**Five-axis CNC gantry router with two tables**

**Who and why**
- Makers of chair parts and curved panels trim, slot and drill each part on several machines today. They want one clamping, with an operator loading one table while the other is cut.

**The work**
- Blanks up to 900 × 480 mm, finished parts up to 400 mm high
- Top, all four edges and any angle between, without re-clamping
- 250 kg of work on each table
- Blank lies 700 to 950 mm over the floor for loading
- Finished edges within 0.3 mm

**Tools**
- 12 mm cutters at 24,000 rpm; tools up to 5 kg
- At least nine tools aboard without the operator
- The four most used ones swap within 5 s, run-up aside

**Pace**
- Rapids: 35 m/min in plan, 15 m/min upright, 100°/s for the head

**Site**
- Dusty wood shop, plain concrete floor, no foundation
- Floor space 5.4 m wide × 5.2 m long, 4.3 m under the roof, without cabinet and guards
- At most 6.5 t
- 380 V, 24 kW; shop air at 7 bar through a DN 7.2 coupling
- Cabinet, enclosure and guards stand apart and plug in
- An emergency stop at each loading place (ISO 13850)

**Business**
- 24 machines a year
- Works cost under €70,000 without cabinet; one-off tooling under €10,000
- The maker is a mid-sized woodworking machine builder with its own fabrication, machining, paint and assembly halls, and with foundries, forges, moulders, profile presses, gear cutters and joiners within reach.

**Design reasoning**

**What the cut and the weights ask**

At 24,000 rpm a 7.5 kW spindle gives 7,500 / 2,513 = 3 N m, so a 12 mm cutter pushes with 3 / 0.006 = 500 N. That is small. The machine is sized by moving weights, reach and the 0.3 mm.

**Two work places under one bridge**

A moving gantry over fixed tables would drag the beam as well as the saddle past the person loading. The beam's plates alone weigh about 920 kg, and such a gantry needs a drive on each side. I fix the bridge and move the tables. A table with its jig is about 325 kg, so 575 kg loaded.

Two jig boards 1,100 wide stand side by side with 200 between them, and their outer edges pass 250 inside the columns, which stand 2,900 apart. The head hangs 750 in front of the beam, so X can travel 3,500, past the columns, and reach the outer edges with a level tool.

Y travels 2,400. At the front end, the rear edge of the blank lies about a metre from the swing of the longest tool. At the rear end, the front edge of a 540 deep panel lies 405 behind the C axis. A level tool reaches 290 from a collet spindle and 376 from the tool-changing one, so both can back off that edge.

**A stiff frame without patterns**

An iron beam has about half the stiffness of steel. It would need roughly twice the wall, and a 4.4 m pattern for 24 castings a year. Doing this throughout would about double a frame of 3.9 t and break the mass limit. So the frame is S235 plate and box section, welded, stress relieved, and only then milled or ground where rails, bearings and joints sit.

The beam is a closed box, 420 × 360, with 20 mm front, top and bottom and a 12 mm back. Saddle, ram and head with four 5 kg tools come to an estimated 938 kg, or 9.2 kN. In mid-span that sags the beam by 9,200 × 2,900³ / (48 × 210,000 × 7.2e8) = 0.03 mm. With the head 0.93 m in front of the beam's middle, the same weight twists it with an estimated 5.5 kN m, by about 6e-5 rad, or 0.07 mm at a low tool.

Each bed has two 100 × 250 × 8 girders on three cross ties and the portal tie. Twenty levelling feet with 90 pads carry the machine on plain concrete; even 6 t on the columns' eight alone would press with only 1.2 N/mm². The low beds and 164 high jig posts put the jig board 823 over the floor.

**Four tools on one head**

One spindle with a rack at the end of the beam fails the swap time: crossing 3,500 at 46 m/min takes 4.6 s one way. I put four spindles round the A axis, like a pinwheel. The longest swing, 400° at 120°/s, takes 3.3 s plus its ramps. One spindle has an ISO 30 clamp and takes seven more tools from a rack on the right table, so eleven are aboard. Four spindles running together would draw 30 kW, so one inverter feeds them in turn.

A fork holds the revolver at both ends. Milled from solid, it starts as 470 × 220 × 630 of aluminium, 176 kg, most of it chips. I sand cast it in A356 round one core. The side walls are 12, the reducer seats 20 before machining and the window wall 10 at the parting, and a simple pattern suits the tooling limit. Only seats and joint faces are milled.

The longest tool stands 84 out of its holder and reaches 412 from A. It needs 500 × 0.412 = 206 N m, plus about 17 for a 5 kg tool. A gives 265 N m from a size 40 hollow strain wave unit. C gives 330 from a size 50, whose crossed roller bearing carries the whole head. Both use a 750 W servo, a 2:1 belt and 101:1. At 120°/s the motor turns 20 × 202 = 4,040 rpm, over its rated 3,000 but under its limit of 6,000, so that speed is for short moves.

**Long strokes and falling weight**

A 40 mm screw of Y's length may turn at an estimated 1,150 rpm before it whirls, with a bearing pair at each end. A lead of 40 needs 1,000 rpm for 40 m/min; a lead of 20 would need 2,000. A 2 kW servo through 3:1 gives 19.2 N m, and 2,600 N after losses. The peak of 6,500 N would accelerate 575 kg at 11 m/s², less what screw and motor take for themselves.

On X, the free length grows from about 2.6 to 3.7 m and the limit drops to some 570 rpm, or 23 m/min. That misses 35, so X gets a module 2 rack. A 10 N m servo through 10:1 on a 63.66 pinion gives 2,850 N after losses.

Z uses a 40 × 10 screw with 5,600 N. Holding 4.25 kN would take three quarters of that all day, so two 63 mm air cylinders carry 2 × 2,803 mm² × 0.55 = 3.1 kN. If the air fails, the 16 N m brake still holds 10 kN at the screw.

**Dust, cables and holding the blank**

A sheet trough covers each Y screw, and blades on the table ends sweep it. A yoke reaches round the trough to the nut. Bellows cover the rack on top of the beam. The X rails lie bare on its front and rely on the wipers of their blocks.

The head's loom runs behind the beam in a drag chain, up the saddle, over one loop and down through C. There 870 mm of it takes 200°, or 230° a metre, in cables rated for 360. The idle trunnion of A is only 168 long and would ask 1,190° a metre, so A gets a bought slip ring with water and air passages.

The jig boards are routed plywood, cheap to replace for each part. Vacuum at 0.7 bar over about 0.32 m² holds the blank with some 22 kN.

**Order of building**

Columns and portal tie are levelled first. Then come the ties and beds, which are aligned, drilled through and dowelled, and then the beam. Saddle, ram, fork and revolver follow, then cables, tables and jigs. For service, the lids at the bed ends lift off over the bearings, Y nuts are greased from the tow arms, and each spindle unplugs under its own lid.

**Check against the brief**

- Blank and faces: met, with a board and stops set for the blank; the board here seals panels of 1,010 × 540. The longest tool swings 440 above the board with the ram up, and a level cutter's axis gets 68 below the board's face. At its full 412 reach, though, that tool cannot back off the front edge of such a panel, and it would touch the deck while its neighbour works level on the rear edge; at 376 it clears both. So the controller keeps any tool that reaches over 376 in the rack while those two edges are cut level.
- 250 kg a table: met by drive and frame; missed by the plywood board, which spans 723 between its front posts. Half the load sags it there by about 5 × 1.1 × 723⁴ / (384 × 8,000 × 141,000) = 3.5 mm, so that row needs more posts, and the board is then to be tested with it. Loading height: met, 823.
- 0.3 mm: missed at the full 500 N, otherwise to be tested. Besides the beam, a cross tie gives about 0.07 under a passing table. The yoke joint, estimated at 29 N/µm or more, gives 0.02 under the cut. A's strain wave unit gives most: at roughly 180,000 N m/rad it winds up by 206 / 180,000 = 1.1e-3 rad, or 0.47 mm at the longest tool. So every edge gets a light last pass, programmed for 50 N. A's share then falls to 0.05 mm, and with 0.03 and 0.07 from the beam and 0.07 from the tie that makes 0.22. A 5 kg tool's weight adds 17 / 180,000 × 412 = 0.04 and the X gearbox's 3 arcmin 0.03, so 0.29, still without C's wind-up and the errors of rack, screws and reducers. So 0.3 isn't shown until these are summed. The pass costs cycle time, and the stock and feed that hold it to 50 N must be set by test before release.
- Cutters, 24,000 rpm and 5 kg tools: met. At half speed the spindle's 6 N m makes 1,000 N, which exceeds A's continuous torque, so the controller lowers the feed there to keep the cut under (265 − 17) / 0.412 = 600 N.
- Nine tools without the operator: open, though eleven are aboard. Swap in 5 s: not shown. The 3.3 s swing leaves 1.7, at 18 m/min some 250 up and 250 down; the ramps, and the lift clear of the work, are to be worked out for the worst swap and timed. A rack change must wait until the right table is released from loading. That takes the operator, so the nine tools stay open: the buyer must agree, or the rack must leave the table.
- Rapids: met, 46, 40 and 18 m/min, and 120°/s.
- Space: met, 4.89 × 4.72 m. The hose loop peaks near 3.89 m with the ram up.
- Mass: met on an estimate of 5.5 t.
- Supply: met. One spindle, six servos, pump, chiller and controls add up to 20.6 kW, which leaves 3.4 for losses, and in a cut the servos run far below their ratings. Air is regulated from 7 bar.
- Emergency stops: one on each console; the stop to ISO 13850 is to be tested with the cabinet.
- Cost and tooling: not costed. Welded plate, stock sections, sand casting and a single spindle inverter serve them, but neither limit is shown until parts, hours and patterns are priced.
- Other weak spots: the longest tool passes the plug in the fork's roof by 3.3 mm, less what the casting strays, so the plug's seat must be milled. The bare X rails, and the equally bare Y rails, need wiping in this dust; covers for them aren't in the model yet and must be added.

design.py (build123d, millimetres) builds the pieces and their assembly, and ends with product, the parts list, where each made piece names the folder of its shop programs. Its other words: bodies: what moves as one, the first standing still; joins: how the copies of a body hold; joints: a tree, each at 0 in the pose drawn; stops: copies that meet at the end of a range; couples: gears, screws, belts and cables; cables: drawn only; order: each copy with the way it comes from, and how far; show: about six seconds of the product at work; beside: lies by the product; slings: cloth or cord fast to two bodies; carries: the load of its use; yearly: how many are made in a year; spec: the ratings, loads, sizes and flows of such a product; drives: what moves each axis; tools: tool points with their payload; tolerances: datums, sizes and fits that matter, by piece. Part 1 of 5:

FILE: design.py
"""Fixed-bridge five-axis router with two tables and a four-spindle fork head."""

import math
from contextlib import contextmanager

from build123d import *


def grid(xs, ys):
    return [(x, y) for x in xs for y in ys]


def both(v, about=0):
    return (about - v, about + v)


def ring(d, count, start=0):
    turns = [math.radians(start + 360 * k / count) for k in range(count)]
    return [(d / 2 * math.cos(a), d / 2 * math.sin(a)) for a in turns]


def row(length, pitch):
    count = int((length - 40) // pitch)
    return [((k - count / 2) * pitch, 0) for k in range(count + 1)]


def around(centres, spots):
    return [(x + u, y + v) for x, y in centres for u, v in spots]


def mirrored(half):
    return half + [(-x, y) for x, y in reversed(half)]


def pinwheel(spots):
    return [p for x, y in spots for p in ((x, y), (y, -x), (-x, -y), (-y, x))]


X_AT, X_TRAVEL = -45, 3500
TABLE_AT = {"left": -2090, "right": -605}
Y_FRONT, Y_TRAVEL = -2100, 2400  # at the rear end every level spindle stands clear of the front edge of the work
Y_RAIL_MID = Y_FRONT + Y_TRAVEL / 2
Z_DOWN, Z_UP = 320, 510
OVERRUN, Z_OVERRUN, TRIP = 70, 20, 5  # from the end of a working travel to its buffer, and to its limit switch; from rapid X stops in 55, Y in 40, Z in 12
C_TURN, A_TURN = 200, 200
HAND = {"left": -1, "right": 1}
CLEAR = {3: 3.4, 5: 5.5, 6: 6.6, 8: 9, 10: 11, 12: 13.5, 16: 17.5, 20: 22}  # ISO 273, medium
DOWEL_L = {6: 20, 8: 24, 12: 28}  # m6, in holes reamed H7
CIRCLIP = {30: dict(t=1.5, groove=28.6, wide=1.6, rim=3.5, lug=5, eye=2), 90: dict(t=3, groove=86.5, wide=3.15, rim=8.2, lug=8.8, eye=3.5)}  # DIN 471, behind the floating bearings
EDGE_BREAK, CORNER_R = 0.5, 2  # on cut edges and corners that a hand meets
SEAT_PAD_T, SADDLE_PAD_T, SEAT_STOCK = 8, 10, 2  # pads under guide blocks, bearing blocks, yokes and beam are faced after welding

# Columns
PORTAL, COLUMN_W, DEPTH, COLUMN_T = 2900, 380, 360, 12
COLUMN_X = (PORTAL + COLUMN_W) / 2
SOLE_Z, SOLE_T, SOLE_W, SOLE_L = 20, 20, 440, 1260
BASE_Z = SOLE_Z + SOLE_T
SOLE_FEET = grid(both(150), both(598))
FOOT, FOOT_L, FOOT_CAP_T = (400, 150, 10, 12), 1120, 8  # a box section is width, height, wall, corner
FOOT_TOP = BASE_Z + FOOT[1]
BEAM_Z, CAP_T, CAP_REACH, CAP_LAND, BEAM_PAD_W = 1500, 25, 446, 65, 90
COLUMN_TOP = BEAM_Z - SEAT_PAD_T + SEAT_STOCK - CAP_T
HAUNCH_Z, HAUNCH_X, KNEE_Z, TIE_PAD_T = 1255, 413, 250, 25
INNER_T, INNER_R = 10, 15
INNER_FOLD = [(-216, FOOT_TOP + 4), (-184, KNEE_Z), (-184, HAUNCH_Z + 2), (-400, COLUMN_TOP - 5)]
LIFT_HOLE, LIFT_Z, LIFT_PITCH = (65, 75), 1040, 124
CAP_XS, CAP_YS, CAP_DOWEL_X = (-300, -90, 120), both(115), -428
CAP_BOLTS, CAP_DOWELS, CAP_TOOLING = grid(CAP_XS, CAP_YS), grid([CAP_DOWEL_X], CAP_YS), grid((-370, -210, -40, 130), both(45))
AIR_UNIT_Z, VALVES_Z, UNIT_BOLTS, AIR_PLUG_AT, AIR_PLUG_R = 860, 1230, grid(both(50), [0]), (1730, -620), 12
BOX_Y, BOX_SIZE, BOX_BOLTS = 500, (300, 220, 320), grid(both(168), both(80))

# Ties
TIE, PORTAL_TIE = (150, 100, 12, 18), (300, 100, 12, 18)
TIE_TOP = BASE_Z + TIE[1]
TIE_YS, TIE_HALF = (-2550, -1600, -650), 1100
FLANGE_T, FLANGE_W, FLANGE_BOLTS = 15, 420, grid(both(183), (68, 128))
PORTAL_TIE_HALF = COLUMN_X - FOOT[0] / 2 - TIE_PAD_T - FLANGE_T
SHOE_XS, SHOE_FEET = both(800), grid([0], both(115))
JUNCTION, JUNCTION_X, JUNCTION_BOLTS = (110, 90, 50), 1215, grid(both(63), [0])

# Beam
BEAM_L, BEAM_H, BEAM_T, BEAM_BACK_T, RIB_T = 4400, 420, 20, 12, 10
BEAM_TOP = BEAM_Z + BEAM_H
RIB_XS = [(k - 3.5) * 475 for k in range(8)]
BEAM_BOLTS = [(s * (COLUMN_X + x), DEPTH / 2 + y) for s in (-1, 1) for x, y in CAP_BOLTS]
EAR_L, EAR_T, EAR_Z, EAR_FLAT, EAR_KNEE = 234, 6, 1595, 110, 1725
EAR_FOLD, EAR_FLOOR_T = [(0, EAR_Z + 3), (EAR_FLAT - 1, EAR_Z + 3), (EAR_L - 4, EAR_KNEE)], 4
BELLOWS_Z, BELLOWS_TOP, BELLOWS_BEVEL, PLEAT, PLEAT_DEPTH, BELLOWS_FRAME = 1928, 2200, 95, 32, 30, 10
BELLOWS_BOLTS = mirrored([(165, 2030), (60, 2170)])

# Guides: HGR35 and HGR30 profile rails with HGH blocks
GUIDE = {35: dict(w=34, h=29, top=55, wide=70, long=112, holes=50, deep=12), 30: dict(w=28, h=26, top=45, wide=60, long=98, holes=40, deep=10)}
RAIL_PITCH, RAIL_SINK, PAD_T = 160, 12, 15  # every second hole of the 80 pitch
PAD_STOCK = 5  # at least, on the bars under rails and rack: it takes up the bow of a weldment
DATUM_PITCH, DATUM_PROUD = 480, 5  # the master rail of each pair is pushed against a row of pins
X_RAIL_ZS, X_RAIL_L, X_PAD_W, X_BLOCK_XS = (1532, 1888), 4380, 50, both(204)
Y_RAIL_XS, Y_RAIL_L, Y_PAD_W, Y_BLOCK_YS = both(270), 4000, 50, both(450)
Z_RAIL_XS, Z_RAIL_L, Z_RAIL_MID, Z_BAR, Z_BLOCK_ZS = both(130), 1720, 2245, (50, 69), (1790, 2480)
STOP, STOP_BOLTS, BUFFER_L, BUFFER_Z = (60, 80, 60), grid([30], both(27)), 25, 40
SWITCH_L, SWITCH_GAP, SWITCH_Z, SWITCH_HOLE, SWITCH_PLATE_T = 60, 2, 25, 12.5, 5  # each switch looks at the side of what passes it
X_SWITCH_AT, X_SWITCH_BOLTS, X_LEAD_Z, CORD_HOLE = TRIP - OVERRUN - BUFFER_L, grid((12, 48), [SWITCH_Z]), 1600, 18
X_PLATE_BOLTS = [(x - X_SWITCH_AT, 0) for x, _ in X_SWITCH_BOLTS]
STRIKER, X_STRIKER_L, STRIKER_BOLTS = (60, 50), 110, grid([0], both(14))

# Rack drive
RACK_L, RACK_Y, RACK_H, RACK_PITCH, RACK_PAD_W, PINION_D, X_RATIO = 4000, 250, 24, 250, 40, 63.66, 10
RACK_LINE, RACK_DOWELS = 10, grid((-1750, -250, 250, 1750), [0])
PINION_Y = RACK_Y - RACK_LINE - PINION_D / 2
GEARBOX_H, GEARBOX_BOLTS = 130, ring(145, 4, 45)
SLIDE, SLIDE_BOLTS, SLIDE_PLAY, MESH_LUG = (220, 180, 14), grid(both(90), both(65)), 2, (60, 12, 35)  # a screw draws the gearbox plate into mesh

# Servos: 130 and 80 frames
SERVO = {130: dict(pilot=110, bolts=ring(145, 4, 45), screw=8, flange=12, shaft=22, reach=55), 80: dict(pilot=70, bolts=ring(90, 4, 45), screw=5, flange=8, shaft=19, reach=35)}
SERVO_L, TABLE_SERVO_L, BRAKE_SERVO_L, HEAD_SERVO_L, PLUG_Z, PLUG_H = 213, 180, 270, 129, 50, 18

# Ball screws: 40 mm, DIN 69051 nuts
BLOCK_H, BLOCK_T, BLOCK_HALF, BLOCK_FOOT, SEAT_D, SEAT_DEPTH, SEAT_LIP = 53, 45, 42, 30, 62.02, 35, 54  # a sliding seat, so that the far bearing floats
BLOCK_BOLTS, BLOCK_DOWELS = grid(both(57), (11, 34)), grid(both(64), [BLOCK_T / 2])
LANTERN_H, LANTERN_FLOOR, LANTERN_GAP, LANTERN_BOLTS = 115, 12, 1, ring(80, 4, 45)
LANTERN_OUT = [(30.5, -3), (30.96, -2.5), (30.96, LANTERN_GAP), (63, LANTERN_GAP), (63, LANTERN_H - 14), (82, LANTERN_H - 14), (82, LANTERN_H)]  # its spigot clamps the thrust bearing
LANTERN_IN = [(26, -3), (26, LANTERN_FLOOR), (55, LANTERN_FLOOR), (55, LANTERN_H - 1), (56, LANTERN_H)]
NUT_D, NUT_FLANGE, NUT_FLATS, CARRIER_T = 63, 14, 70, 50
NUT_BOLTS = [p for start in (-45, -15, 15, 45) for p in ring(78, 2, start)]  # DIN 69051-5, hole pattern 2
Y_LEAD, Y_RATIO, Y_SPAN, Y_SCREW_Z, FAR_FLOAT = 40, 3, 2770, 238, 2  # a bearing pair at each end lets it run 1150 rpm
Y_DRIVE = Y_RAIL_MID + Y_SPAN / 2
Z_LEAD, Z_SPAN, Z_NUT, SUPPORT_W = 10, 1640, 2200, 16
NUT_BLOCK_BOLTS = grid(both(42), (12, 38))

# Beds
BED_X, BED_L, GIRDER, GIRDER_X = 550, 4040, (100, 250, 8, 12), 285  # the blades of the table stay in the trough, even on the buffers
STRAP_T, STRAP_X = 15, 362
STRAP_BOLTS, STRAP_DOWEL, TIE_DOWELS = grid(both(STRAP_X), both(35)), [(STRAP_X, 0)], grid(both(BED_X + STRAP_X), [0])
GIRDER_Z = TIE_TOP + STRAP_T
GIRDER_TOP = GIRDER_Z + GIRDER[1]
SEAT_W, SEAT_T, BED_END_T, Y_STOP_X = 100, 23, 12, 125
TROUGH_T, TROUGH_R, TROUGH_Z, WING_Z, TROUGH_X, WING_X = 3, 4, 324, 424, 141, 205
TROUGH_FOLD = mirrored([(WING_X, WING_Z), (TROUGH_X, WING_Z), (TROUGH_X, TROUGH_Z)])
TROUGH_L, TROUGH_BOLT_X, LEDGE = Y_SPAN + 50, 110, (140, 60, 20)  # a lid at each end lifts off over drive and bearings
BED_LID_L = (BED_L - TROUGH_L) / 2 + BED_END_T - 1
TROUGH_BOLTS = grid(both(TROUGH_BOLT_X), both(TROUGH_L / 2 - 10, TROUGH_L / 2))
BED_LID_BOLTS = grid(both(TROUGH_BOLT_X), (BED_END_T / 2, BED_LID_L - 9))

# Drag chains and their trays
CHAIN_W, CHAIN_H, CHAIN_R, CHAIN_PITCH, CHAIN_BOLTS = 110, 58, 140, 91, grid([45], both(25))
TRAY_T, TRAY_R = 3, 4
Y_CHAIN_X, Y_CHAIN_END, Y_CHAIN_RUN, Y_TRAY_END, Y_TRAY_L = 1030, -820, 2335, -560, 2220
Y_TRAY_FOLD = mirrored([(65, 50), (65, TRAY_T / 2)])
X_CHAIN_Y, X_CHAIN_END, X_CHAIN_RUN, X_TRAY_Z, X_TRAY_START, X_TRAY_L = 430, 50, 2060, 1800, -2050, 3550
X_TRAY_FOLD = [(65, 50), (65, TRAY_T / 2), (DEPTH - X_CHAIN_Y + TRAY_T / 2, TRAY_T / 2), (DEPTH - X_CHAIN_Y + TRAY_T / 2, 90)]
X_TRAY_BOLTS = grid([100 + 670 * k for k in range(6)], [72])

# Tables
TABLE_W, TABLE_L, TABLE_T, RISER_H, SKIRT_H, SKIRT_T, DECK_T, DECK_GAP = 750, 1460, 15, 41, 55, 12, 20, 20
TABLE_Z = GIRDER_TOP + PAD_T + GUIDE[30]["top"] + RISER_H
DECK_Z = TABLE_Z + TABLE_T
DECK_TOP = DECK_Z + DECK_T
SKIRT_X, Y_SWITCH_YS, Y_PLATE_BOLTS = (TABLE_W - SKIRT_T) / 2, both((Y_TRAVEL + TABLE_L) / 2 + TRIP), grid([58], both(12))  # the skirt trips the switches
YOKE_FOOT_X, YOKE_PITCH = 190, 40
YOKE_BOLTS, YOKE_TOOLING = [(x, 0) for foot in both(YOKE_FOOT_X) for x in both(YOKE_PITCH / 2, foot)], grid(both(110), (-25, 45))
GUSSET_L, GUSSET_H, GUSSET_T, GUSSET_TIP, GUSSET_HEEL = 235, 200, 20, 45, 30  # a gusset braces each neck of the yoke against the table
GUSSET_XS, GUSSET_DROPS, GUSSET_REACH, GUSSET_TOOLING = both(220), (50, 180), 220, [(45, -125), (150, -45)]
GUSSET_BOLTS = grid(GUSSET_XS, both(YOKE_PITCH / 2, -GUSSET_REACH))
JIG_Y, SLAT_YS, SLAT_BOLT_XS = -490, both(170), both(290)
SLAT_BOLTS = grid(SLAT_BOLT_XS, [JIG_Y + y for y in SLAT_YS])
DECK_BOLTS = grid((-335, -50, 50, 335), (-560, 130, 600))
SPACER, SLAT, SLAT_L, SLAT_SHIFT, SLOT_YS, SLOT_LIP = (80, 40), (120, 60), 1020, 35, both(30), 4
SLAT_TOP = DECK_TOP + SPACER[1] + SLAT[1]
POST_W, POST_H, POST_L, POST_T, POST_WEB = 110, 164, 90, 12, 56
POST_BOLTS, POST_TAPS = [(-42, 30), (42, -30)], [(42, 30), (-42, -30)]
POSTS = grid((-365, 468), SLAT_YS) + grid((-55, 215), SLAT_YS[1:])
JIG, JIG_SHIFT, JIG_SINK, PANEL, PANEL_SHIFT = (1100, 580, 18), (100, 115), 19, (1010, 540, 18), -30
GROOVE, GROOVE_HALF, GROOVE_YS, PORT, PORT_D, PORT_SINK = (6, 4), 390, (-180, -100, 175), (330, -100), 13, (23, 8)
GROOVES = [((-GROOVE_HALF, y), (GROOVE_HALF, y)) for y in GROOVE_YS] + [((0, GROOVE_YS[0]), (0, GROOVE_YS[-1]))]
SEAL_LINE, SEAL_R = mirrored([(440, -232), (440, 0), (50, 0), (50, 110), (440, 110), (440, 240)]), 20  # passes inside all screws
STOP_PINS, PIN_TOP = grid((385, -255), [SLAT_YS[0] + SLOT_YS[0]]) + [(-460, SLAT_YS[0] + SLOT_YS[1])], POST_H + JIG[2] + 15  # two at the front, one at the side
GREASE_AT = (25, 28)
RACK_AT, RACK_BAR, TOOL_XS = 690, (60, 60), [(k - 3.5) * 90 for k in range(8)]
RACK_BOLTS, CLIP_BOLTS, CLIP_REACH = grid(both(270), [0]), grid(both(14), [0]), 85

# Saddle and ram
SADDLE_W, SADDLE_Z, SADDLE_TOP, SADDLE_T, CHEEK_T, RIM_H = 520, 1380, 3130, 25, 12, 75
SADDLE_BACK = -PAD_T - GUIDE[35]["top"] - SADDLE_PAD_T
SADDLE_FACE = SADDLE_BACK - SADDLE_T
Z_SCREW_Y, Z_SEATS = SADDLE_FACE - SEAT_PAD_T - BLOCK_H, (SADDLE_TOP - BLOCK_T, SADDLE_TOP - Z_SPAN)
SADDLE_WINDOWS = grid([0], (2280, 2750))
SHELF_Z, SHELF_T, SHELF_BACK, SHELF_SINK, SHELF_SEAT = 1967, 15, 110, 1, (125, 105)
SHELF_TOOLING = grid(both(150), (-130, -20, 90))
CROWN_Z, CROWN_D, CROWN_T, LOOM_AT = 3070, 138, 12, (170, -5)
TOW_T, X_TOW_Z = 12, X_TRAY_Z + TRAY_T + CHAIN_H + 2 * CHAIN_R
Y_TOW_Z, TOW_BOLTS = TIE_TOP + TRAY_T + CHAIN_H + 2 * CHAIN_R, grid([0], both(25))
X_STRIKERS, X_STRIKER_H, Z_STRIKER, Z_STRIKER_H = grid(both(90), [1715]), 70, (202, 2420), 106
Z_STOPS = (Z_STRIKER[1] - STRIKER[0] / 2 - Z_DOWN - Z_OVERRUN - BUFFER_L, Z_STRIKER[1] + STRIKER[0] / 2 + Z_UP + Z_OVERRUN + BUFFER_L)
Z_SWITCHES = [z - s * (BUFFER_L + Z_OVERRUN - TRIP) for z, s in zip(Z_STOPS, (-1, 1))]
TANK_R, TANK_L, TANK_OFF, TANK_AT, TANK_BOLTS = 103, 550, 113, (45, 2785), grid(both(28), (-135, 15))
PUMP_AT, REGULATOR_AT, CHEEK_PORT, CHEEK_PORT_D, LOOM_D, HOSE_D = (90, 2570), (90, 2380), (150, 2475), 40, 100, 43
RAM_W, RAM_Z, RAM_TOP, RAM_T = 500, 1715, 2610, 21
RAM_RIB, RAM_RIB_X, RAM_LAND, RAM_STOCK, RAM_NOTCH = (15, 90), 82, (66, 98), 0.5, (40, 30)
RAM_BACK = SADDLE_FACE - Z_BAR[1] - GUIDE[30]["top"]
RAM_FACE = RAM_BACK - RAM_T
CYLINDER_X, CYLINDER_Y, CYLINDER_Z, CYLINDER_L, BRACKET_T = 350, -170, 2377, 1121, 20
CYLINDER_BOLTS, CYLINDER_STROKE, ROD_OUT, CYLINDER_CAP = grid(both(28.25), both(28.25)), 1000, 37, 36  # ISO 15552, bore 63
FLOAT_D, FLOAT_H, FLOAT_NECK, FLOAT_TAP, ROD_THREAD, ROD_LIFT = 45, 52, 12, 22, 32, 66  # a floating joint stands between each rod and the lift bar
LIFT_BAR_T, LIFT_BAR_R, LIFT_BOLTS = 15, 100, grid((-190, -70, 70, 190), [RAM_BACK - RAM_T / 2])

# C housing and its cover, about the C axis
C_Y, HOUSING_R, HOUSING_TOP, SHELL_T, BACK_T, FLOOR_T = -750, 190, 2080, 10, 19, 25
PAN_Y, PAN_T = 270, 15
HOUSING_BACK = RAM_FACE - BACK_T - C_Y
SHELL_FOLD = mirrored([(HOUSING_R - SHELL_T / 2, HOUSING_BACK), (HOUSING_R - SHELL_T / 2, SHELL_T / 2 - HOUSING_R)])
FIN_T, FIN_L = 12, 260
FIN_ZS = [RAM_Z + k * (HOUSING_TOP - RAM_Z - FIN_T) / 4 for k in range(5)]
HOUSING_BOLTS = grid(both(222), [(a + b + FIN_T) / 2 for a, b in zip(FIN_ZS, FIN_ZS[1:])])
HOUSING_DOWELS = [(x, z + 24) for x, z in HOUSING_BOLTS[3::4]]
LID_T, LID_BOLTS = 3, grid(both(HOUSING_R - SHELL_T / 2), (120, 420)) + [(0, SHELL_T / 2 - HOUSING_R)]
DRUM_R, DRUM_H, DRUM_T, GROMMET_D = 170, 470, 2, 55
HOSE_TOP, HOSE_R = 3600, 400  # hose and loom take one half circle from the drum to the saddle
LOOP_LEAN = 60  # the two cables to the conduit pass beside the hose
CONDUIT, CONDUIT_L, CONDUIT_AT, STAY_T, STAY_BOLTS = (34, 3), 550, (80, 461), 12, grid(both(30), [59.5])
BOARD, BOARD_AT, BOARD_BOLTS, BOARD_LIFT = (100, 70, 1.6), (-70, 380), grid(both(45), both(30)), 10

# Rotary drives: hollow strain wave units SHF-2UH of size 50 and 40, HTD 5M belts
WAVE = {50: dict(flange=214, way=180, out=175, shaft=74, bore=60, bolts=ring(200, 12, 15), screw=8, taps=ring(154, 16)),
        40: dict(flange=170, way=144, out=140, shaft=59, bore=46, bolts=ring(158, 12, 15), screw=6, taps=ring(122, 16))}
WAVE_RATIO, WAVE_DROP, WAVE_FLANGE, PILOT_PLAY = 100, 50, 12, 0.04  # one length for both sizes
BELT_SPAN, BELT_W, PULLEY_Z, PULLEY_W, TEETH = 176, 15, 17, 21, (30, 60)
MOTOR_PLATE_T, MOTOR_PLATE_BOLTS, PILLAR_H = 8, grid(both(62), both(42)), 45
PILLAR_OUT, PILLAR_IN = [(7.5, 0), (8, 0.5), (8, PILLAR_H - 0.5), (7.5, PILLAR_H)], [(3.3, 0), (3.3, PILLAR_H)]
SLEEVE_OUT = [(66, -5), (66, 0), (51.85, 0), (51.85, 4), (51, 5), (26.85, 5), (26.85, 114), (26, 115)]
SLEEVE_IN, SLEEVE_BOLTS = [(26.5, -5), (23.5, -2), (23.5, 114), (24.5, 115)], ring(118, 3)

# Fork, about the crossing of A and C
A_Z, FORK_TOP, ARM_R, FORK_HALF, GAP_HALF = 1180, 520, 110, 235, 95
WINDOW_HALF, WINDOW_Z, WINDOW_TOP, WINDOW_BEVEL = 145, 245, 430, 50
FORK_WALL, FORK_SEAT, FORK_DRAFT, RECESS = 12, 20, 1.5, 3
WINDOW_WALL, WINDOW_R = 10, 8  # the wall round the window is even, and thinner than the side walls that feed it
SLEEVE_D, SHAFT_WAY, HATCH_D = 104, 136, 172
HATCH_SEAT_D, HATCH_SINK = 182, 3  # the plug lies flush, clear of the longest tool
SERVO_RELIEF_D, SERVO_RELIEF = 80, 3  # cored into the drive arm behind the encoder of the A servo
ROOF_SEAT_D, ROOF_SEAT_Z, CLAMP_RING = 176, FORK_TOP - FORK_SEAT + 1, (168, 140, 5)
ARM_WINDOWS = [(BELT_SPAN + 10, 96, 120), (440, 90, 100)]  # height over A, width, length
C_SEAT = A_Z + FORK_TOP + WAVE_DROP
COVER_STEPS, COVER_WALL, COVER_DRAFT = [(107, 516, 28), (87, 506, 60)], 5, 2  # half width, top, depth
COVER_BOSS, COVER_BOLTS = (55, 200, 86, 6), grid(both(97), (110, 290, 470))
COVER_SPOT_D, COVER_SEAT, COVER_TAP = 11, COVER_STEPS[0][2] - 1.5, 17  # the heads bear on spot faces
DRAIN_D, DRAIN_AT = 6, (0, 10)  # at the lowest point of a cover, for what the rotary joint leaks
SPINDLE_W, SPINDLE_L, SPINDLE_OFFSET, SPINDLE_FACE, LONG_NOSE = 150, 220, 105, 190, 78  # a tool may stand 84 out of its holder
SPINDLE_TAPS = grid(both(25), (-102, -65))  # outside the arms, so that one spindle comes out by itself
SPINDLE_DOWELS, DIAMOND_D, DIAMOND_L = [(0, -60), (-25, -180)], 7.96, 12.5
BAY_HALF, BAY_X, BAY_Z, DUCT_Z, SOCKET_X, SOCKET_H = 56, -38, -160, -195, -56, 12  # a spindle is plugged in from outside, under a lid
BAY_LID_T, BAY_LID_BOLTS = 2, grid(both(63), [-200])
# Each lead of a spindle: its diameter, where it leaves the rotary joint (x, z), and its socket (y, diameter)
LEADS = {"power": (10, 98, -213, 38, 26), "water in": (6, 81, -213, -46, 12), "water out": (6, 80, -201, -33, 12), "seal air": (4, 89, -201, -4, 9), "signals": (5, 98, -201, 12, 12)}
CHANGER_LEADS = {**LEADS, "release air": (6, 88, -213, -18, 12)}
CRADLE_W, CRADLE_T, CRADLE_SINK, DRIVE_SEAT, IDLE_SEAT = 300, 15, 8.5, 30, 92
CRADLE_BOLTS, CRADLE_DOWELS = (pinwheel(around([(-SPINDLE_OFFSET, SPINDLE_FACE)], spots)) for spots in (SPINDLE_TAPS, SPINDLE_DOWELS))
HUB_BOLTS, HUB_DOWELS, IDLE_BOLTS = ring(56, 4, 45), ring(66, 2), ring(114, 8, 22.5)
TRUNNION_L = FORK_HALF - RECESS - WAVE_DROP - SPINDLE_W / 2 - CRADLE_T
DRIVE_OUT = [(14, -8), (14.99, -7), (14.99, 0), (45, 0), (45, TRUNNION_L - 15), (69, TRUNNION_L - 15), (69, TRUNNION_L), (29.53, TRUNNION_L), (29.53, TRUNNION_L + 2.5), (29, TRUNNION_L + 3)]
IDLE_L, JOINT_D, JOINT_HEAD, JOINT_PLUG, SET_SCREW_Z, STAY_PIN = 168, 78, 28, (140, 178), 161, [(0, 74)]  # the rotary joint lies in the idle trunnion
IDLE_SHOULDER, IDLE_BEARING_W = 105, 18
IDLE_OUT = [(45, -8), (45.99, -7), (45.99, 0), (66, 0), (66, 12), (49, 12), (49, IDLE_SHOULDER), (45.01, IDLE_SHOULDER), (45.01, 132), (44.8, 133), (44.8, IDLE_L - 1), (43.8, IDLE_L)]  # 90 m6 for the 61918
IDLE_IN = [(JOINT_D / 2, -8), (JOINT_D / 2, IDLE_L - 1), (JOINT_D / 2 + 1, IDLE_L)]
CARTRIDGE_OUT = [(69, -46), (70, -45), (70, 0), (85 - PILOT_PLAY, 0), (85 - PILOT_PLAY, WAVE_FLANGE)]
CARTRIDGE_IN = [(59, -46), (59, -41), (62.52, -41), (62.52, WAVE_FLANGE - 2), (64.5, WAVE_FLANGE)]  # the 61918 floats in it
COLLET_END, HOLDER_END, CUTTER_GRIP, CUTTER_OUT = 52, 60, 32, 48

# Button consoles, chiller stand and vacuum unit
CONSOLE_X, CONSOLE_Y, CONSOLE_AT, CONSOLE_TILT = 1312, -2990, (1292, 982), 33
CONSOLE_SPAN, CONSOLE_R, CONSOLE_D, CONSOLE_T = 130, 41, 116, 2
CONSOLE_POST, CONSOLE_FOOT_D, CONSOLE_FOOT_T, CORD_Z = (40, 40, 4, 6), 120, 10, 40
CONSOLE_BOLTS, OUTRIGGER_X, OUTRIGGER_BOLTS = ring(96, 4, 45), 1020, grid(both(30), both(30))
CONSOLE_FOLD = [(-49.8, 1 - CONSOLE_R), *mirrored([(CONSOLE_SPAN / 2 + CONSOLE_R - 1, 1 - CONSOLE_R), (CONSOLE_SPAN / 2 + CONSOLE_R - 1, CONSOLE_R - 1)]), (-50.2, 1 - CONSOLE_R)]
CONSOLE_POST_L = CONSOLE_AT[1] - BASE_Z - CONSOLE_FOOT_T + (CONSOLE_X - CONSOLE_AT[0]) * math.tan(math.radians(CONSOLE_TILT)) - CONSOLE_R / math.cos(math.radians(CONSOLE_TILT))
CONSOLE_RODS, BUTTON_XS = grid(both(82), [0]), (-47, -13, 25)
CHILLER, CHILLER_AT, STAND_H, STAND_T, LEG, LEGS = (270, 490, 370), (2040, 160), 276, 4, (30, 30, 2, 3), grid(both(118), both(225))
VACUUM_AT, VACUUM_PORT_Y, VACUUM_PORT_Z = (COLUMN_X, 1320), -410, 130


# ---------------------------------------------------------------- features

CUT = Mode.SUBTRACT


def rect(x0, x1, y0, y1, r=0, mode=Mode.ADD):
    with Locations(((x0 + x1) / 2, (y0 + y1) / 2)):
        RectangleRounded(x1 - x0, y1 - y0, r, mode=mode) if r else Rectangle(x1 - x0, y1 - y0, mode=mode)


def outline(points, mode=Mode.ADD):
    turn = sum(a[0] * b[1] - a[1] * b[0] for a, b in zip(points, points[1:] + points[:1]))
    Polygon(*(points if turn > 0 else points[::-1]), align=None, mode=mode)


def circles(d, spots=((0, 0),), mode=CUT):
    with Locations(*spots):
        Circle(d / 2, mode=mode)


def box_section(w, h, wall, r):
    RectangleRounded(w, h, r)
    RectangleRounded(w - 2 * wall, h - 2 * wall, r - wall, mode=CUT)


def block(x0, x1, y0, y1, z0, z1, mode=Mode.ADD):
    with Locations(((x0 + x1) / 2, (y0 + y1) / 2, (z0 + z1) / 2)):
        Box(abs(x1 - x0), abs(y1 - y0), abs(z1 - z0), mode=mode)


def rods(d, spots, start, end, along="Z", mode=Mode.ADD):
    """Cylinders along an axis; a spot gives the two other coordinates in the order x, y, z."""
    k = "XYZ".index(along)
    with Locations(*[(*p[:k], (start + end) / 2, *p[k:]) for p in spots]):
        Cylinder(d / 2, abs(end - start), rotation=[(0, 90, 0), (90, 0, 0), (0, 0, 0)][k], mode=mode)


def holes(d, spots, start, end, along="Z"):
    rods(d, spots, start, end, along, CUT)


def turned(outside, inside=None, mode=Mode.ADD):
    """A body about Z between two lines of (radius, z) that run the same way."""
    with BuildSketch(Plane.XZ, mode=Mode.PRIVATE) as half:
        outline(outside + (inside or [(0, outside[0][1]), (0, outside[-1][1])])[::-1])
    revolve(half.sketch, Axis.Z, mode=mode)


def circlip_groove(d, shoulder, way=1):
    """Begins at the face of the bearing, and runs that way along z."""
    zs = (shoulder, shoulder + way * CIRCLIP[d]["wide"])
    turned(grid([d / 2 + 1], zs), grid([CIRCLIP[d]["groove"] / 2], zs), CUT)


def flats(points, r):
    """The straight parts (start, end, direction) of a line whose corners are rounded to r."""
    points = [Vector(p) for p in points]
    ways = [(b - a).normalized() for a, b in zip(points, points[1:])]
    backs = [0, *(r * math.tan(math.radians(u.get_angle(v)) / 2) for u, v in zip(ways, ways[1:])), 0]
    parts = [(a + w * s, b - w * e, w) for a, b, w, s, e in zip(points, points[1:], ways, backs, backs[1:])]
    return [(a, b, w) for a, b, w in parts if (b - a).length > 1e-6]


def folded(points, t, r):
    """The section of a sheet of thickness t whose middle follows the points, bent to the inside radius r."""
    parts, edges, ends = flats(points, r + t / 2), [], []
    for side in both(t / 2):
        skin = [(a + Vector(-w.Y, w.X) * side, b + Vector(-w.Y, w.X) * side, w) for a, b, w in parts]
        edges += [Edge.make_line(a, b) for a, b, _ in skin]
        edges += [Edge.make_tangent_arc(b, w, a) for (_, b, w), (a, _, _) in zip(skin, skin[1:])]
        ends.append((skin[0][0], skin[-1][1]))
    return Face(Wire(edges + [Edge.make_line(a, b) for a, b in zip(*ends)]))


def break_edges(faces):
    chamfer(ShapeList(dict.fromkeys(edge for face in faces for edge in face.outer_wire().edges())), EDGE_BREAK)


def break_outline(plate):
    """Rounds the corners of a plate, and chamfers its outline on both faces."""
    rim = plate.faces().sort_by(Axis.Z)[0].outer_wire().order_edges()
    corners = [a @ 1 for a, b in zip(rim, rim[1:] + rim[:1]) if (a % 1).get_angle(b % 0) > 1]
    if corners:
        fillet([plate.edges().filter_by(Axis.Z).sort_by_distance(corner)[0] for corner in corners], CORNER_R)
    break_edges(plate.faces().filter_by(Plane.XY))


def break_mouths(plate, *diameters):
    chamfer([edge for edge in plate.edges() if edge.is_closed and round(2 * edge.radius, 1) in diameters], EDGE_BREAK)


def land(start, end, z, high):
    """The section of stock that stays on a face of a plate; the edge break runs on over both its ends."""
    start, end = start + EDGE_BREAK, end - EDGE_BREAK
    outline([(start, z), (end, z), (end - abs(high), z + high), (start + abs(high), z + high)])


def trough_rims(faces):
    """The cut faces of a bed cover: its two ends, and the tips of its two wings."""
    sides = faces.filter_by(Plane.YZ).sort_by(Axis.X)
    return [*faces.filter_by(Plane.XY), sides[0], sides[-1]]


def tray_rims(faces):
    """The cut faces of a chain tray: its two ends, and the tops of its two flanges."""
    return faces.filter_by(Plane.XY) + faces.filter_by(Plane.XZ).sort_by(Axis.Y)[-2:]


def block_holes(size, centres):
    return around(centres, grid(both(GUIDE[size]["holes"] / 2), both(GUIDE[size]["holes"] / 2)))


def seat_pad(x0, x1, wide, *drilled, t=SEAT_PAD_T):
    with BuildPart() as p:
        block(x0, x1, *both(wide / 2), 0, t)
        for d, spots in drilled:
            holes(d, spots, 0, t)
    return p.part


def datum_pins(size, length):
    return around(row(length, DATUM_PITCH), [(0, -GUIDE[size]["w"] / 2 - 3)])


def arch(inset=0):
    """The outer line of the bellows, about the middle of the beam."""
    half, top, bevel = DEPTH / 2 - inset, BELLOWS_TOP - inset, BELLOWS_BEVEL - 0.6 * inset
    return mirrored([(half, BELLOWS_Z), (half, top - bevel), (half - bevel, top)])


ORIGIN, UP = [(0, 0)], (0, 0, 1)

# ---------------------------------------------------------------- columns and ties


def make_column_sole():
    with BuildPart() as p:
        with BuildSketch():
            RectangleRounded(SOLE_W, SOLE_L, 30)
            circles(20, SOLE_FEET)
        extrude(amount=SOLE_T)
        break_outline(p)
    return p.part


def make_column_foot():
    with BuildPart() as p:
        with BuildSketch(Plane.XZ):
            box_section(*FOOT)
        extrude(amount=FOOT_L / 2, both=True)
        break_edges(p.faces().filter_by(Plane.XZ))
        holes(8, around([(0, BOX_Y - DEPTH / 2)], BOX_BOLTS), 0, FOOT[1])
        holes(14, ORIGIN, 0, FOOT[1])  # vent
    return p.part


def make_foot_cap():
    with BuildPart() as p:
        with BuildSketch():
            RectangleRounded(FOOT[0] - FOOT[2], FOOT[1] - FOOT[2], 8)
        extrude(amount=FOOT_CAP_T)
        break_outline(p)
    return p.part


def make_tie_pad():
    with BuildPart() as p:
        with BuildSketch():
            rect(*both(FLANGE_W / 2), BASE_Z, FOOT_TOP)
            circles(16, FLANGE_BOLTS)
        extrude(amount=TIE_PAD_T)
        break_outline(p)
    return p.part


def make_column_cheek():
    half = COLUMN_W / 2
    with BuildPart() as p:
        with BuildSketch():
            outline([(half, FOOT_TOP), (half, COLUMN_TOP), (-HAUNCH_X, COLUMN_TOP), (-half, HAUNCH_Z), (-half, KNEE_Z), (-FOOT[0] / 2 - TIE_PAD_T, FOOT_TOP)])
        extrude(amount=COLUMN_T)
        break_outline(p)
    return p.part


def make_column_outer_wall():
    with BuildPart() as p:
        with BuildSketch():
            rect(*both(DEPTH / 2 - COLUMN_T), FOOT_TOP, COLUMN_TOP)
            circles(6, around(grid([0], (AIR_UNIT_Z, VALVES_Z)), UNIT_BOLTS))
        extrude(amount=COLUMN_T)
        break_outline(p)
    return p.part


def lifting_face(faces):
    return faces.filter_by(lambda face: bool(face.inner_wires())).sort_by(Axis.X)[0]


def make_column_inner_wall():
    wide = DEPTH - 2 * COLUMN_T
    with BuildPart() as p:
        extrude(folded(INNER_FOLD, INNER_T, INNER_R), wide, UP)
        with BuildSketch(Plane.YZ):  # holes for lifting bars
            with Locations(*grid([LIFT_Z], both(LIFT_PITCH / 2, wide / 2))):
                RectangleRounded(LIFT_HOLE[1], LIFT_HOLE[0], 6)
        extrude(amount=-COLUMN_W, mode=CUT)
        chamfer([edge for wire in lifting_face(p.faces()).inner_wires() for edge in wire.edges()], EDGE_BREAK)
    return p.part


def make_column_cap():
    with BuildPart() as p:
        with BuildSketch():
            rect(-CAP_REACH, COLUMN_W / 2, *both(DEPTH / 2))
        extrude(amount=CAP_T - SEAT_STOCK)
        break_outline(p)
        with BuildSketch(Plane.XZ):  # what is left standing between the seats of the beam
            land(-CAP_REACH, COLUMN_W / 2, CAP_T - SEAT_STOCK, SEAT_STOCK)
        extrude(amount=CAP_LAND, both=True)
        for d, spots in ((20, CAP_BOLTS), (12, CAP_DOWELS), (CLEAR[6], CAP_TOOLING)):
            holes(d, spots, 0, CAP_T)
    return p.part


def tie(section, start, end, taps=(), front=(), open_ends=False):
    with BuildPart() as p:
        with BuildSketch(Plane.YZ.offset(start)):
            box_section(*section)
        extrude(amount=end - start)
        if open_ends:
            chamfer(p.faces().filter_by(Plane.YZ).edges(), EDGE_BREAK)
        for d, spots, side in [(12, around(grid(both(BED_X), [0]), STRAP_BOLTS) + TIE_DOWELS, 1), *taps]:
            holes(d, spots, 0, side * section[1])
        for d, spots in front:
            holes(d, spots, 0, -section[0], "Y")
    return p.part


def make_portal_tie():
    return tie(PORTAL_TIE, *both(PORTAL_TIE_HALF), front=[(5, around([(JUNCTION_X, 0)], JUNCTION_BOLTS))])


def make_cross_tie():
    return tie(TIE, *both(TIE_HALF), [(5, grid(both(Y_CHAIN_X), [0]), 1), (10, around(grid(both(OUTRIGGER_X), [0]), OUTRIGGER_BOLTS), -1)], open_ends=True)


def make_tie_flange():
    with BuildPart() as p:
        with BuildSketch():
            rect(*both(FLANGE_W / 2), BASE_Z - 10, TIE_TOP + 20, 8)
            circles(CLEAR[16] + 1, FLANGE_BOLTS)
        extrude(amount=FLANGE_T)
        break_outline(p)
    return p.part


def make_tie_shoe():
    with BuildPart() as p:
        with BuildSketch():
            RectangleRounded(100, 300, 20)
            circles(20, SHOE_FEET)
        extrude(amount=SOLE_T)
    return p.part


# ---------------------------------------------------------------- beam

X_STOP = X_TRAVEL / 2 + OVERRUN + X_STRIKERS[1][0] + X_STRIKER_L / 2 + BUFFER_L
X_LEAD_HOLES = grid(both(X_STOP + X_SWITCH_AT), [X_LEAD_Z])


def make_beam_front():
    with BuildPart() as p:
        with BuildSketch():
            rect(*both(BEAM_L / 2), BEAM_Z, BEAM_TOP)
            circles(10, mirrored(around([(X_STOP, X_STRIKERS[1][1])], STOP_BOLTS)))
            circles(CORD_HOLE, X_LEAD_HOLES)
        extrude(amount=BEAM_T)
        break_outline(p)
    return p.part


def make_beam_back():
    with BuildPart() as p:
        with BuildSketch():
            rect(*both(BEAM_L / 2), BEAM_Z, BEAM_TOP)
            circles(5, around([(X_TRAY_START, X_TRAY_Z)], X_TRAY_BOLTS))
            circles(CORD_HOLE, X_LEAD_HOLES)
        extrude(amount=BEAM_BACK_T)
        break_outline(p)
    return p.part


def beam_chord(hole):
    with BuildPart() as p:
        with BuildSketch():
            rect(*both(BEAM_L / 2), BEAM_T, DEPTH - BEAM_BACK_T)
            circles(hole, BEAM_BOLTS)
        extrude(amount=BEAM_T)
        break_outline(p)
    return p.part


def make_beam_bottom():
    return beam_chord(CLEAR[20] + 1)


def make_beam_top():
    return beam_chord(40)  # lets the column bolts and their key through


def make_beam_pad():
    return seat_pad(-CAP_REACH, COLUMN_W / 2, BEAM_PAD_W, (CLEAR[20] + 1, grid(CAP_XS, [0])), (12, [(CAP_DOWEL_X, 0)]))


def beam_web(windows):
    with BuildPart() as p:
        with BuildSketch():
            rect(BEAM_T, DEPTH - BEAM_BACK_T, BEAM_Z + BEAM_T, BEAM_TOP - BEAM_T)
            for y, z in windows:
                rect(*both(50, y), *both(60, z), 40, CUT)
        extrude(amount=RIB_T)
    return p.part


def make_beam_diaphragm():
    return beam_web(grid(both(75, (DEPTH + BEAM_T - BEAM_BACK_T) / 2), both(88, BEAM_Z + BEAM_H / 2)))


def make_beam_end():
    return beam_web([])


def make_beam_ear():
    with BuildPart() as p:
        with BuildSketch():
            outline([(0, EAR_Z), (EAR_FLAT, EAR_Z), (EAR_L, EAR_KNEE), (EAR_L, BEAM_TOP), (0, BEAM_TOP)])
        extrude(amount=EAR_T)
        break_outline(p)
    return p.part


def make_ear_floor():
    with BuildPart() as p:
        extrude(folded(EAR_FOLD, EAR_FLOOR_T, EAR_T), DEPTH - 2 * EAR_T, UP)
    return p.part


def make_bellows_end_plate():
    with BuildPart() as p:
        with BuildSketch():
            outline([(DEPTH / 2, EAR_KNEE), *arch()[1:-1], (-DEPTH / 2, EAR_KNEE)])
            circles(6.5, BELLOWS_BOLTS)
        extrude(amount=EAR_T)
        break_outline(p)
    return p.part


def make_bellows_frame():
    with BuildPart() as p:
        with BuildSketch():
            outline(arch() + arch(42)[::-1])
            circles(5, BELLOWS_BOLTS)
        extrude(amount=BELLOWS_FRAME)
        break_outline(p)
    return p.part


def pad(length, wide, high, thread, pitch, pins):
    with BuildPart() as p:
        block(*both(length / 2), *both(wide / 2), 0, high)
        holes(thread, row(length, pitch), high - 20, high)
        holes(6, pins, high - 17, high)
    return p.part


def make_x_rail_pad():
    return pad(X_RAIL_L, X_PAD_W, PAD_T, 8, RAIL_PITCH, datum_pins(35, X_RAIL_L))


def make_y_rail_pad():
    return pad(Y_RAIL_L, Y_PAD_W, PAD_T, 8, RAIL_PITCH, datum_pins(30, Y_RAIL_L))


def make_z_rail_bar():
    return pad(Z_RAIL_L, *Z_BAR, 8, RAIL_PITCH, datum_pins(30, Z_RAIL_L))


def make_rack_pad():
    return pad(RACK_L, RACK_PAD_W, PAD_T, 6, RACK_PITCH, RACK_DOWELS)


def make_stop_block():
    with BuildPart() as p:
        block(0, STOP[0], *both(STOP[1] / 2), 0, STOP[2])
        holes(CLEAR[10], STOP_BOLTS, 0, STOP[2])
        holes(8, [(0, BUFFER_Z)], 0, 22, "X")
        for s in (-1, 1):
            holes(6, X_SWITCH_BOLTS, s * (STOP[1] / 2 - 15), s * STOP[1] / 2, "Y")
    return p.part


def switch_plate(bolts, wide):
    """About the axis of its switch."""
    with BuildPart() as p:
        with BuildSketch():
            rect(-15, max(x for x, _ in bolts) + 10, *both(wide / 2), 4)
            circles(SWITCH_HOLE)
            circles(CLEAR[6], bolts)
        extrude(amount=SWITCH_PLATE_T)
    return p.part


def make_x_switch_plate():
    return switch_plate(X_PLATE_BOLTS, 30)


def make_y_switch_plate():
    return switch_plate(Y_PLATE_BOLTS, 44)


def striker(long, high):
    with BuildPart() as p:
        block(*both(long / 2), *both(STRIKER[1] / 2), 0, high)
        holes(8, STRIKER_BOLTS, 0, 20)
    return p.part


def make_x_striker():
    return striker(X_STRIKER_L, X_STRIKER_H)


def make_z_striker():
    return striker(STRIKER[0], Z_STRIKER_H)


def make_x_chain_tray():
    with BuildPart() as p:
        extrude(folded(X_TRAY_FOLD, TRAY_T, TRAY_R), X_TRAY_L, UP)
        break_edges(tray_rims(p.faces()))
        holes(6.5, [(y, z) for z, y in X_TRAY_BOLTS], -CHAIN_W, 0, "X")
        holes(CLEAR[5], [(y, X_CHAIN_END + x - X_TRAY_START) for x, y in CHAIN_BOLTS], 0, TRAY_T, "Y")
    return p.part


# ---------------------------------------------------------------- beds


def make_bed_girder():
    with BuildPart() as p:
        with BuildSketch():
            box_section(*GIRDER)
        extrude(amount=BED_L)
        break_edges(p.faces().filter_by(Axis.Z))
        holes(6, around(grid([GIRDER_X - SKIRT_X], [BED_L / 2 + y for y in Y_SWITCH_YS]), Y_PLATE_BOLTS), 0, GIRDER[1], "Y")
    return p.part


def make_bed_strap():
    with BuildPart() as p:
        with BuildSketch():
            RectangleRounded(770, 120, 10)
            circles(CLEAR[12] + 1, STRAP_BOLTS)
            circles(12, STRAP_DOWEL)
        extrude(amount=STRAP_T)
        break_outline(p)
    return p.part


Y_STOP_GAP = Y_DRIVE - (Y_FRONT + Y_TRAVEL + OVERRUN + CARRIER_T / 2 + BUFFER_L)


def make_bed_seat():
    """Its edge at y = 0 lies under the outer face of the bearing block."""
    with BuildPart() as p:
        with BuildSketch():
            rect(*both(GIRDER_X - GIRDER[0] / 2), -SEAT_W, 0)
            circles(10, [(x, z - BLOCK_T) for x, z in BLOCK_BOLTS] + [(Y_STOP_X + y, x - Y_STOP_GAP) for x, y in STOP_BOLTS])
            circles(6, [(x, z - BLOCK_T) for x, z in BLOCK_DOWELS])
        extrude(amount=SEAT_T)
        break_edges(p.faces().filter_by(Plane.XY))
        break_mouths(p, 6, 10)
    return p.part


def make_bed_end():
    half, floor = GIRDER_X + GIRDER[0] / 2, TROUGH_Z - TROUGH_T / 2
    with BuildPart() as p:
        with BuildSketch():
            outline(mirrored([(half, GIRDER_Z), (half, GIRDER_TOP), (TROUGH_X + 3, GIRDER_TOP), (TROUGH_X + 3, floor)]))
            circles(14, grid(both(GIRDER_X), [GIRDER_Z + 30]))  # vents
        extrude(amount=BED_END_T)
        break_outline(p)
        holes(5, BED_LID_BOLTS[::2], floor - 14, floor, "Y")
    return p.part


def make_cover_ledge():
    """About the line of the cover's screws; its far end is welded to the girder."""
    root = GIRDER_X - GIRDER[0] / 2 - TROUGH_BOLT_X
    with BuildPart() as p:
        block(root - LEDGE[0], root, *both(LEDGE[1] / 2), 0, LEDGE[2])
        holes(5, grid([0], both(10)), 0, LEDGE[2])
    return p.part


def trough(length, bolts):
    with BuildPart() as p:
        extrude(folded(TROUGH_FOLD, TROUGH_T, TROUGH_R), length, UP)
        break_edges(trough_rims(p.faces()))
        holes(6.5, bolts, *both(5, TROUGH_Z), "Y")
    return p.part


def make_bed_cover():
    return trough(TROUGH_L, TROUGH_BOLTS)


def make_bed_lid():
    return trough(BED_LID_L, BED_LID_BOLTS)


def make_y_chain_tray():
    with BuildPart() as p:
        extrude(folded(Y_TRAY_FOLD, TRAY_T, TRAY_R), Y_TRAY_L, UP)
        break_edges(tray_rims(p.faces()))
        holes(6.5, [(0, Y_TRAY_END - y) for y in TIE_YS], 0, TRAY_T, "Y")
        holes(CLEAR[5], [(y, Y_TRAY_END - Y_CHAIN_END - x) for x, y in CHAIN_BOLTS], 0, TRAY_T, "Y")
    return p.part


# ---------------------------------------------------------------- screw drives


def make_bearing_block():
    step = BLOCK_FOOT - BLOCK_H
    with BuildPart() as p:
        with BuildSketch() as s:
            outline(mirrored([(70, -BLOCK_H), (70, step), (BLOCK_HALF, step), (BLOCK_HALF, BLOCK_HALF)]))
            fillet([v for v in s.vertices() if abs(v.X) < BLOCK_HALF + 1 and v.Y < 0], 5)
        extrude(amount=BLOCK_T)
        turned([(SEAT_LIP / 2, 0), (SEAT_LIP / 2, BLOCK_T - SEAT_DEPTH), (SEAT_D / 2, BLOCK_T - SEAT_DEPTH), (SEAT_D / 2, BLOCK_T - 0.5), (SEAT_D / 2 + 0.5, BLOCK_T)], mode=CUT)
        holes(8, LANTERN_BOLTS, BLOCK_T - 22, BLOCK_T)
        holes(CLEAR[10], BLOCK_BOLTS, -BLOCK_H, step, "Y")
        holes(6, BLOCK_DOWELS, -BLOCK_H, step, "Y")
    return p.part


def make_motor_lantern():
    with BuildPart() as p:
        turned(LANTERN_OUT, LANTERN_IN)
        holes(CLEAR[8], LANTERN_BOLTS, 0, LANTERN_FLOOR)
        holes(8, ring(145, 8), LANTERN_H - 14, LANTERN_H)  # four for a servo, four for a gearbox
        holes(18, [(0, 32), (0, 74)], 0, 70, "X")  # for the key of the coupling
    return p.part


def nut_seat():
    turned([(NUT_D / 2, 0), (NUT_D / 2, CARRIER_T - 0.5), (NUT_D / 2 + 0.5, CARRIER_T)], mode=CUT)
    holes(8, NUT_BOLTS, CARRIER_T - 20, CARRIER_T)


def make_table_yoke():
    """Reaches round the bed cover, from the ball nut up to the table."""
    top, wing, floor = TABLE_Z - SEAT_PAD_T - Y_SCREW_Z, WING_Z - Y_SCREW_Z, TROUGH_Z - Y_SCREW_Z - 8
    inner, neck, outer = TROUGH_X + 9, WING_X + 4, GIRDER_X - GIRDER[0] / 2 - 5
    with BuildPart() as p:
        with BuildSketch() as s:
            outline(mirrored([(inner + 10, -50), (outer, 30), (outer, top), (inner, top), (inner, wing + 28), (neck, wing + 28), (neck, wing - 28), (inner, wing - 70), (inner, floor)]))
            fillet([v for v in s.vertices() if abs(abs(v.X) - neck) < 0.1 or abs(v.Y - floor) < 0.1], 11)
            fillet([v for v in s.vertices() if v.Y < floor - 1], CORNER_R)
        extrude(amount=CARRIER_T)
        break_edges(p.faces().filter_by(Plane.XY))
        nut_seat()
        holes(12, [(x, CARRIER_T / 2) for x, _ in YOKE_BOLTS], top - 30, top, "Y")
        holes(CLEAR[6], YOKE_TOOLING, 0, CARRIER_T)
        holes(CLEAR[8], grid(GUSSET_XS, [top - drop for drop in GUSSET_DROPS]), 0, CARRIER_T)
    return p.part

def make_yoke_gusset():
    """Runs between bed cover and girder. Its edge at x = 0 lies on the yoke, and that at y = 0 on a pad of the table."""
    with BuildPart() as p:
        with BuildSketch():
            outline([(0, 0), (GUSSET_L, 0), (GUSSET_L, -GUSSET_TIP), (GUSSET_HEEL, -GUSSET_H), (0, -GUSSET_H)])
            circles(CLEAR[6], GUSSET_TOOLING)
        extrude(amount=GUSSET_T)
        holes(8, [(-drop, GUSSET_T / 2) for drop in GUSSET_DROPS], 0, 22, "X")
        holes(10, [(-y - CARRIER_T / 2, GUSSET_T / 2) for _, y in GUSSET_BOLTS[:2]], -20, 0, "Y")
    return p.part


def make_ram_nut_block():
    face = Z_SCREW_Y - RAM_BACK
    with BuildPart() as p:
        block(*both(55), face - 95, face, 0, CARRIER_T)
        nut_seat()
        holes(10, NUT_BLOCK_BOLTS, face - 23, face, "Y")
    return p.part


# ---------------------------------------------------------------- tables

TABLE_BOLTS = block_holes(30, grid(Y_RAIL_XS, Y_BLOCK_YS))
TOOL_RACK_BOLTS = around([(0, RACK_AT)], RACK_BOLTS)


def make_table_plate():
    with BuildPart() as p:
        with BuildSketch():
            Rectangle(TABLE_W, TABLE_L)
            circles(CLEAR[8], TABLE_BOLTS)
            circles(CLEAR[12], YOKE_BOLTS)
            circles(CLEAR[10], GUSSET_BOLTS)
            circles(8, DECK_BOLTS)
            circles(10, SLAT_BOLTS + TOOL_RACK_BOLTS)
        extrude(amount=TABLE_T)
        break_outline(p)
    return p.part


def make_table_skirt():
    with BuildPart() as p:
        block(*both(SKIRT_T / 2), *both(TABLE_L / 2 - SKIRT_T), -SKIRT_H, 0)
    return p.part


def make_table_end():
    """Its blade sweeps the chips out of the bed's trough."""
    with BuildPart() as p:
        with BuildSketch():
            outline(mirrored([(TABLE_W / 2, 0), (TABLE_W / 2, -SKIRT_H), (TROUGH_X - 5, -SKIRT_H), (TROUGH_X - 8, TROUGH_Z + 6 - TABLE_Z)]))
        extrude(amount=SKIRT_T)
        break_outline(p)
    return p.part


def make_table_riser():
    """Welded under the table, and faced in one set-up with the pads of the yoke."""
    with BuildPart() as p:
        block(*both(40), *both(GUIDE[30]["wide"] / 2), 0, RISER_H)
        holes(CLEAR[8], block_holes(30, ORIGIN), 0, RISER_H)
    return p.part


def make_yoke_pad():
    return seat_pad(TROUGH_X + 4, GIRDER_X - GIRDER[0] / 2, CARRIER_T, (CLEAR[12], YOKE_BOLTS[2:]))


def make_table_deck():
    with BuildPart() as p:
        with BuildSketch():
            rect(DECK_GAP / 2, TABLE_W / 2 - 8, *both(TABLE_L / 2 - 5), 5)
            circles(18, TABLE_BOLTS + GUSSET_BOLTS)
            circles(22, YOKE_BOLTS)
            circles(CLEAR[8], DECK_BOLTS)
            circles(CLEAR[10], SLAT_BOLTS + TOOL_RACK_BOLTS)
        extrude(amount=DECK_T)
        break_outline(p)
        break_mouths(p, CLEAR[10], 18, 22)
    return p.part


def make_slat_spacer():
    with BuildPart() as p:
        block(*both(TABLE_W / 2), *both(SPACER[0] / 2), 0, SPACER[1])
        break_edges(p.faces().filter_by(Axis.X))
        holes(CLEAR[10], grid(SLAT_BOLT_XS, [0]), 0, SPACER[1])
    return p.part


def make_slotted_slat():
    """An extrusion with T-slots of size 8."""
    half, high = SLAT[0] / 2, SLAT[1]
    with BuildPart() as p:
        with BuildSketch(Plane.YZ.offset(SLAT_SHIFT)):
            rect(-half, half, 0, high)
            for y in SLOT_YS:
                rect(*both(4.2, y), high - SLOT_LIP, high, mode=CUT)
                rect(*both(8.3, y), high - 14, high - SLOT_LIP, mode=CUT)
                rect(*both(12, y), 5, 42, mode=CUT)
            for s, z in grid((-1, 1), (15, 45)):
                rect(*both(2, s * (half - 2)), *both(4.2, z), mode=CUT)
                rect(*both(4.5, s * (half - 8.5)), *both(8.3, z), mode=CUT)
            rect(*both(13), 5, high - 6, mode=CUT)
        extrude(amount=SLAT_L / 2, both=True)
        chamfer(p.faces().filter_by(Plane.YZ).edges(), EDGE_BREAK)
        holes(CLEAR[10], grid(SLAT_BOLT_XS, [0]), 0, high)
    return p.part
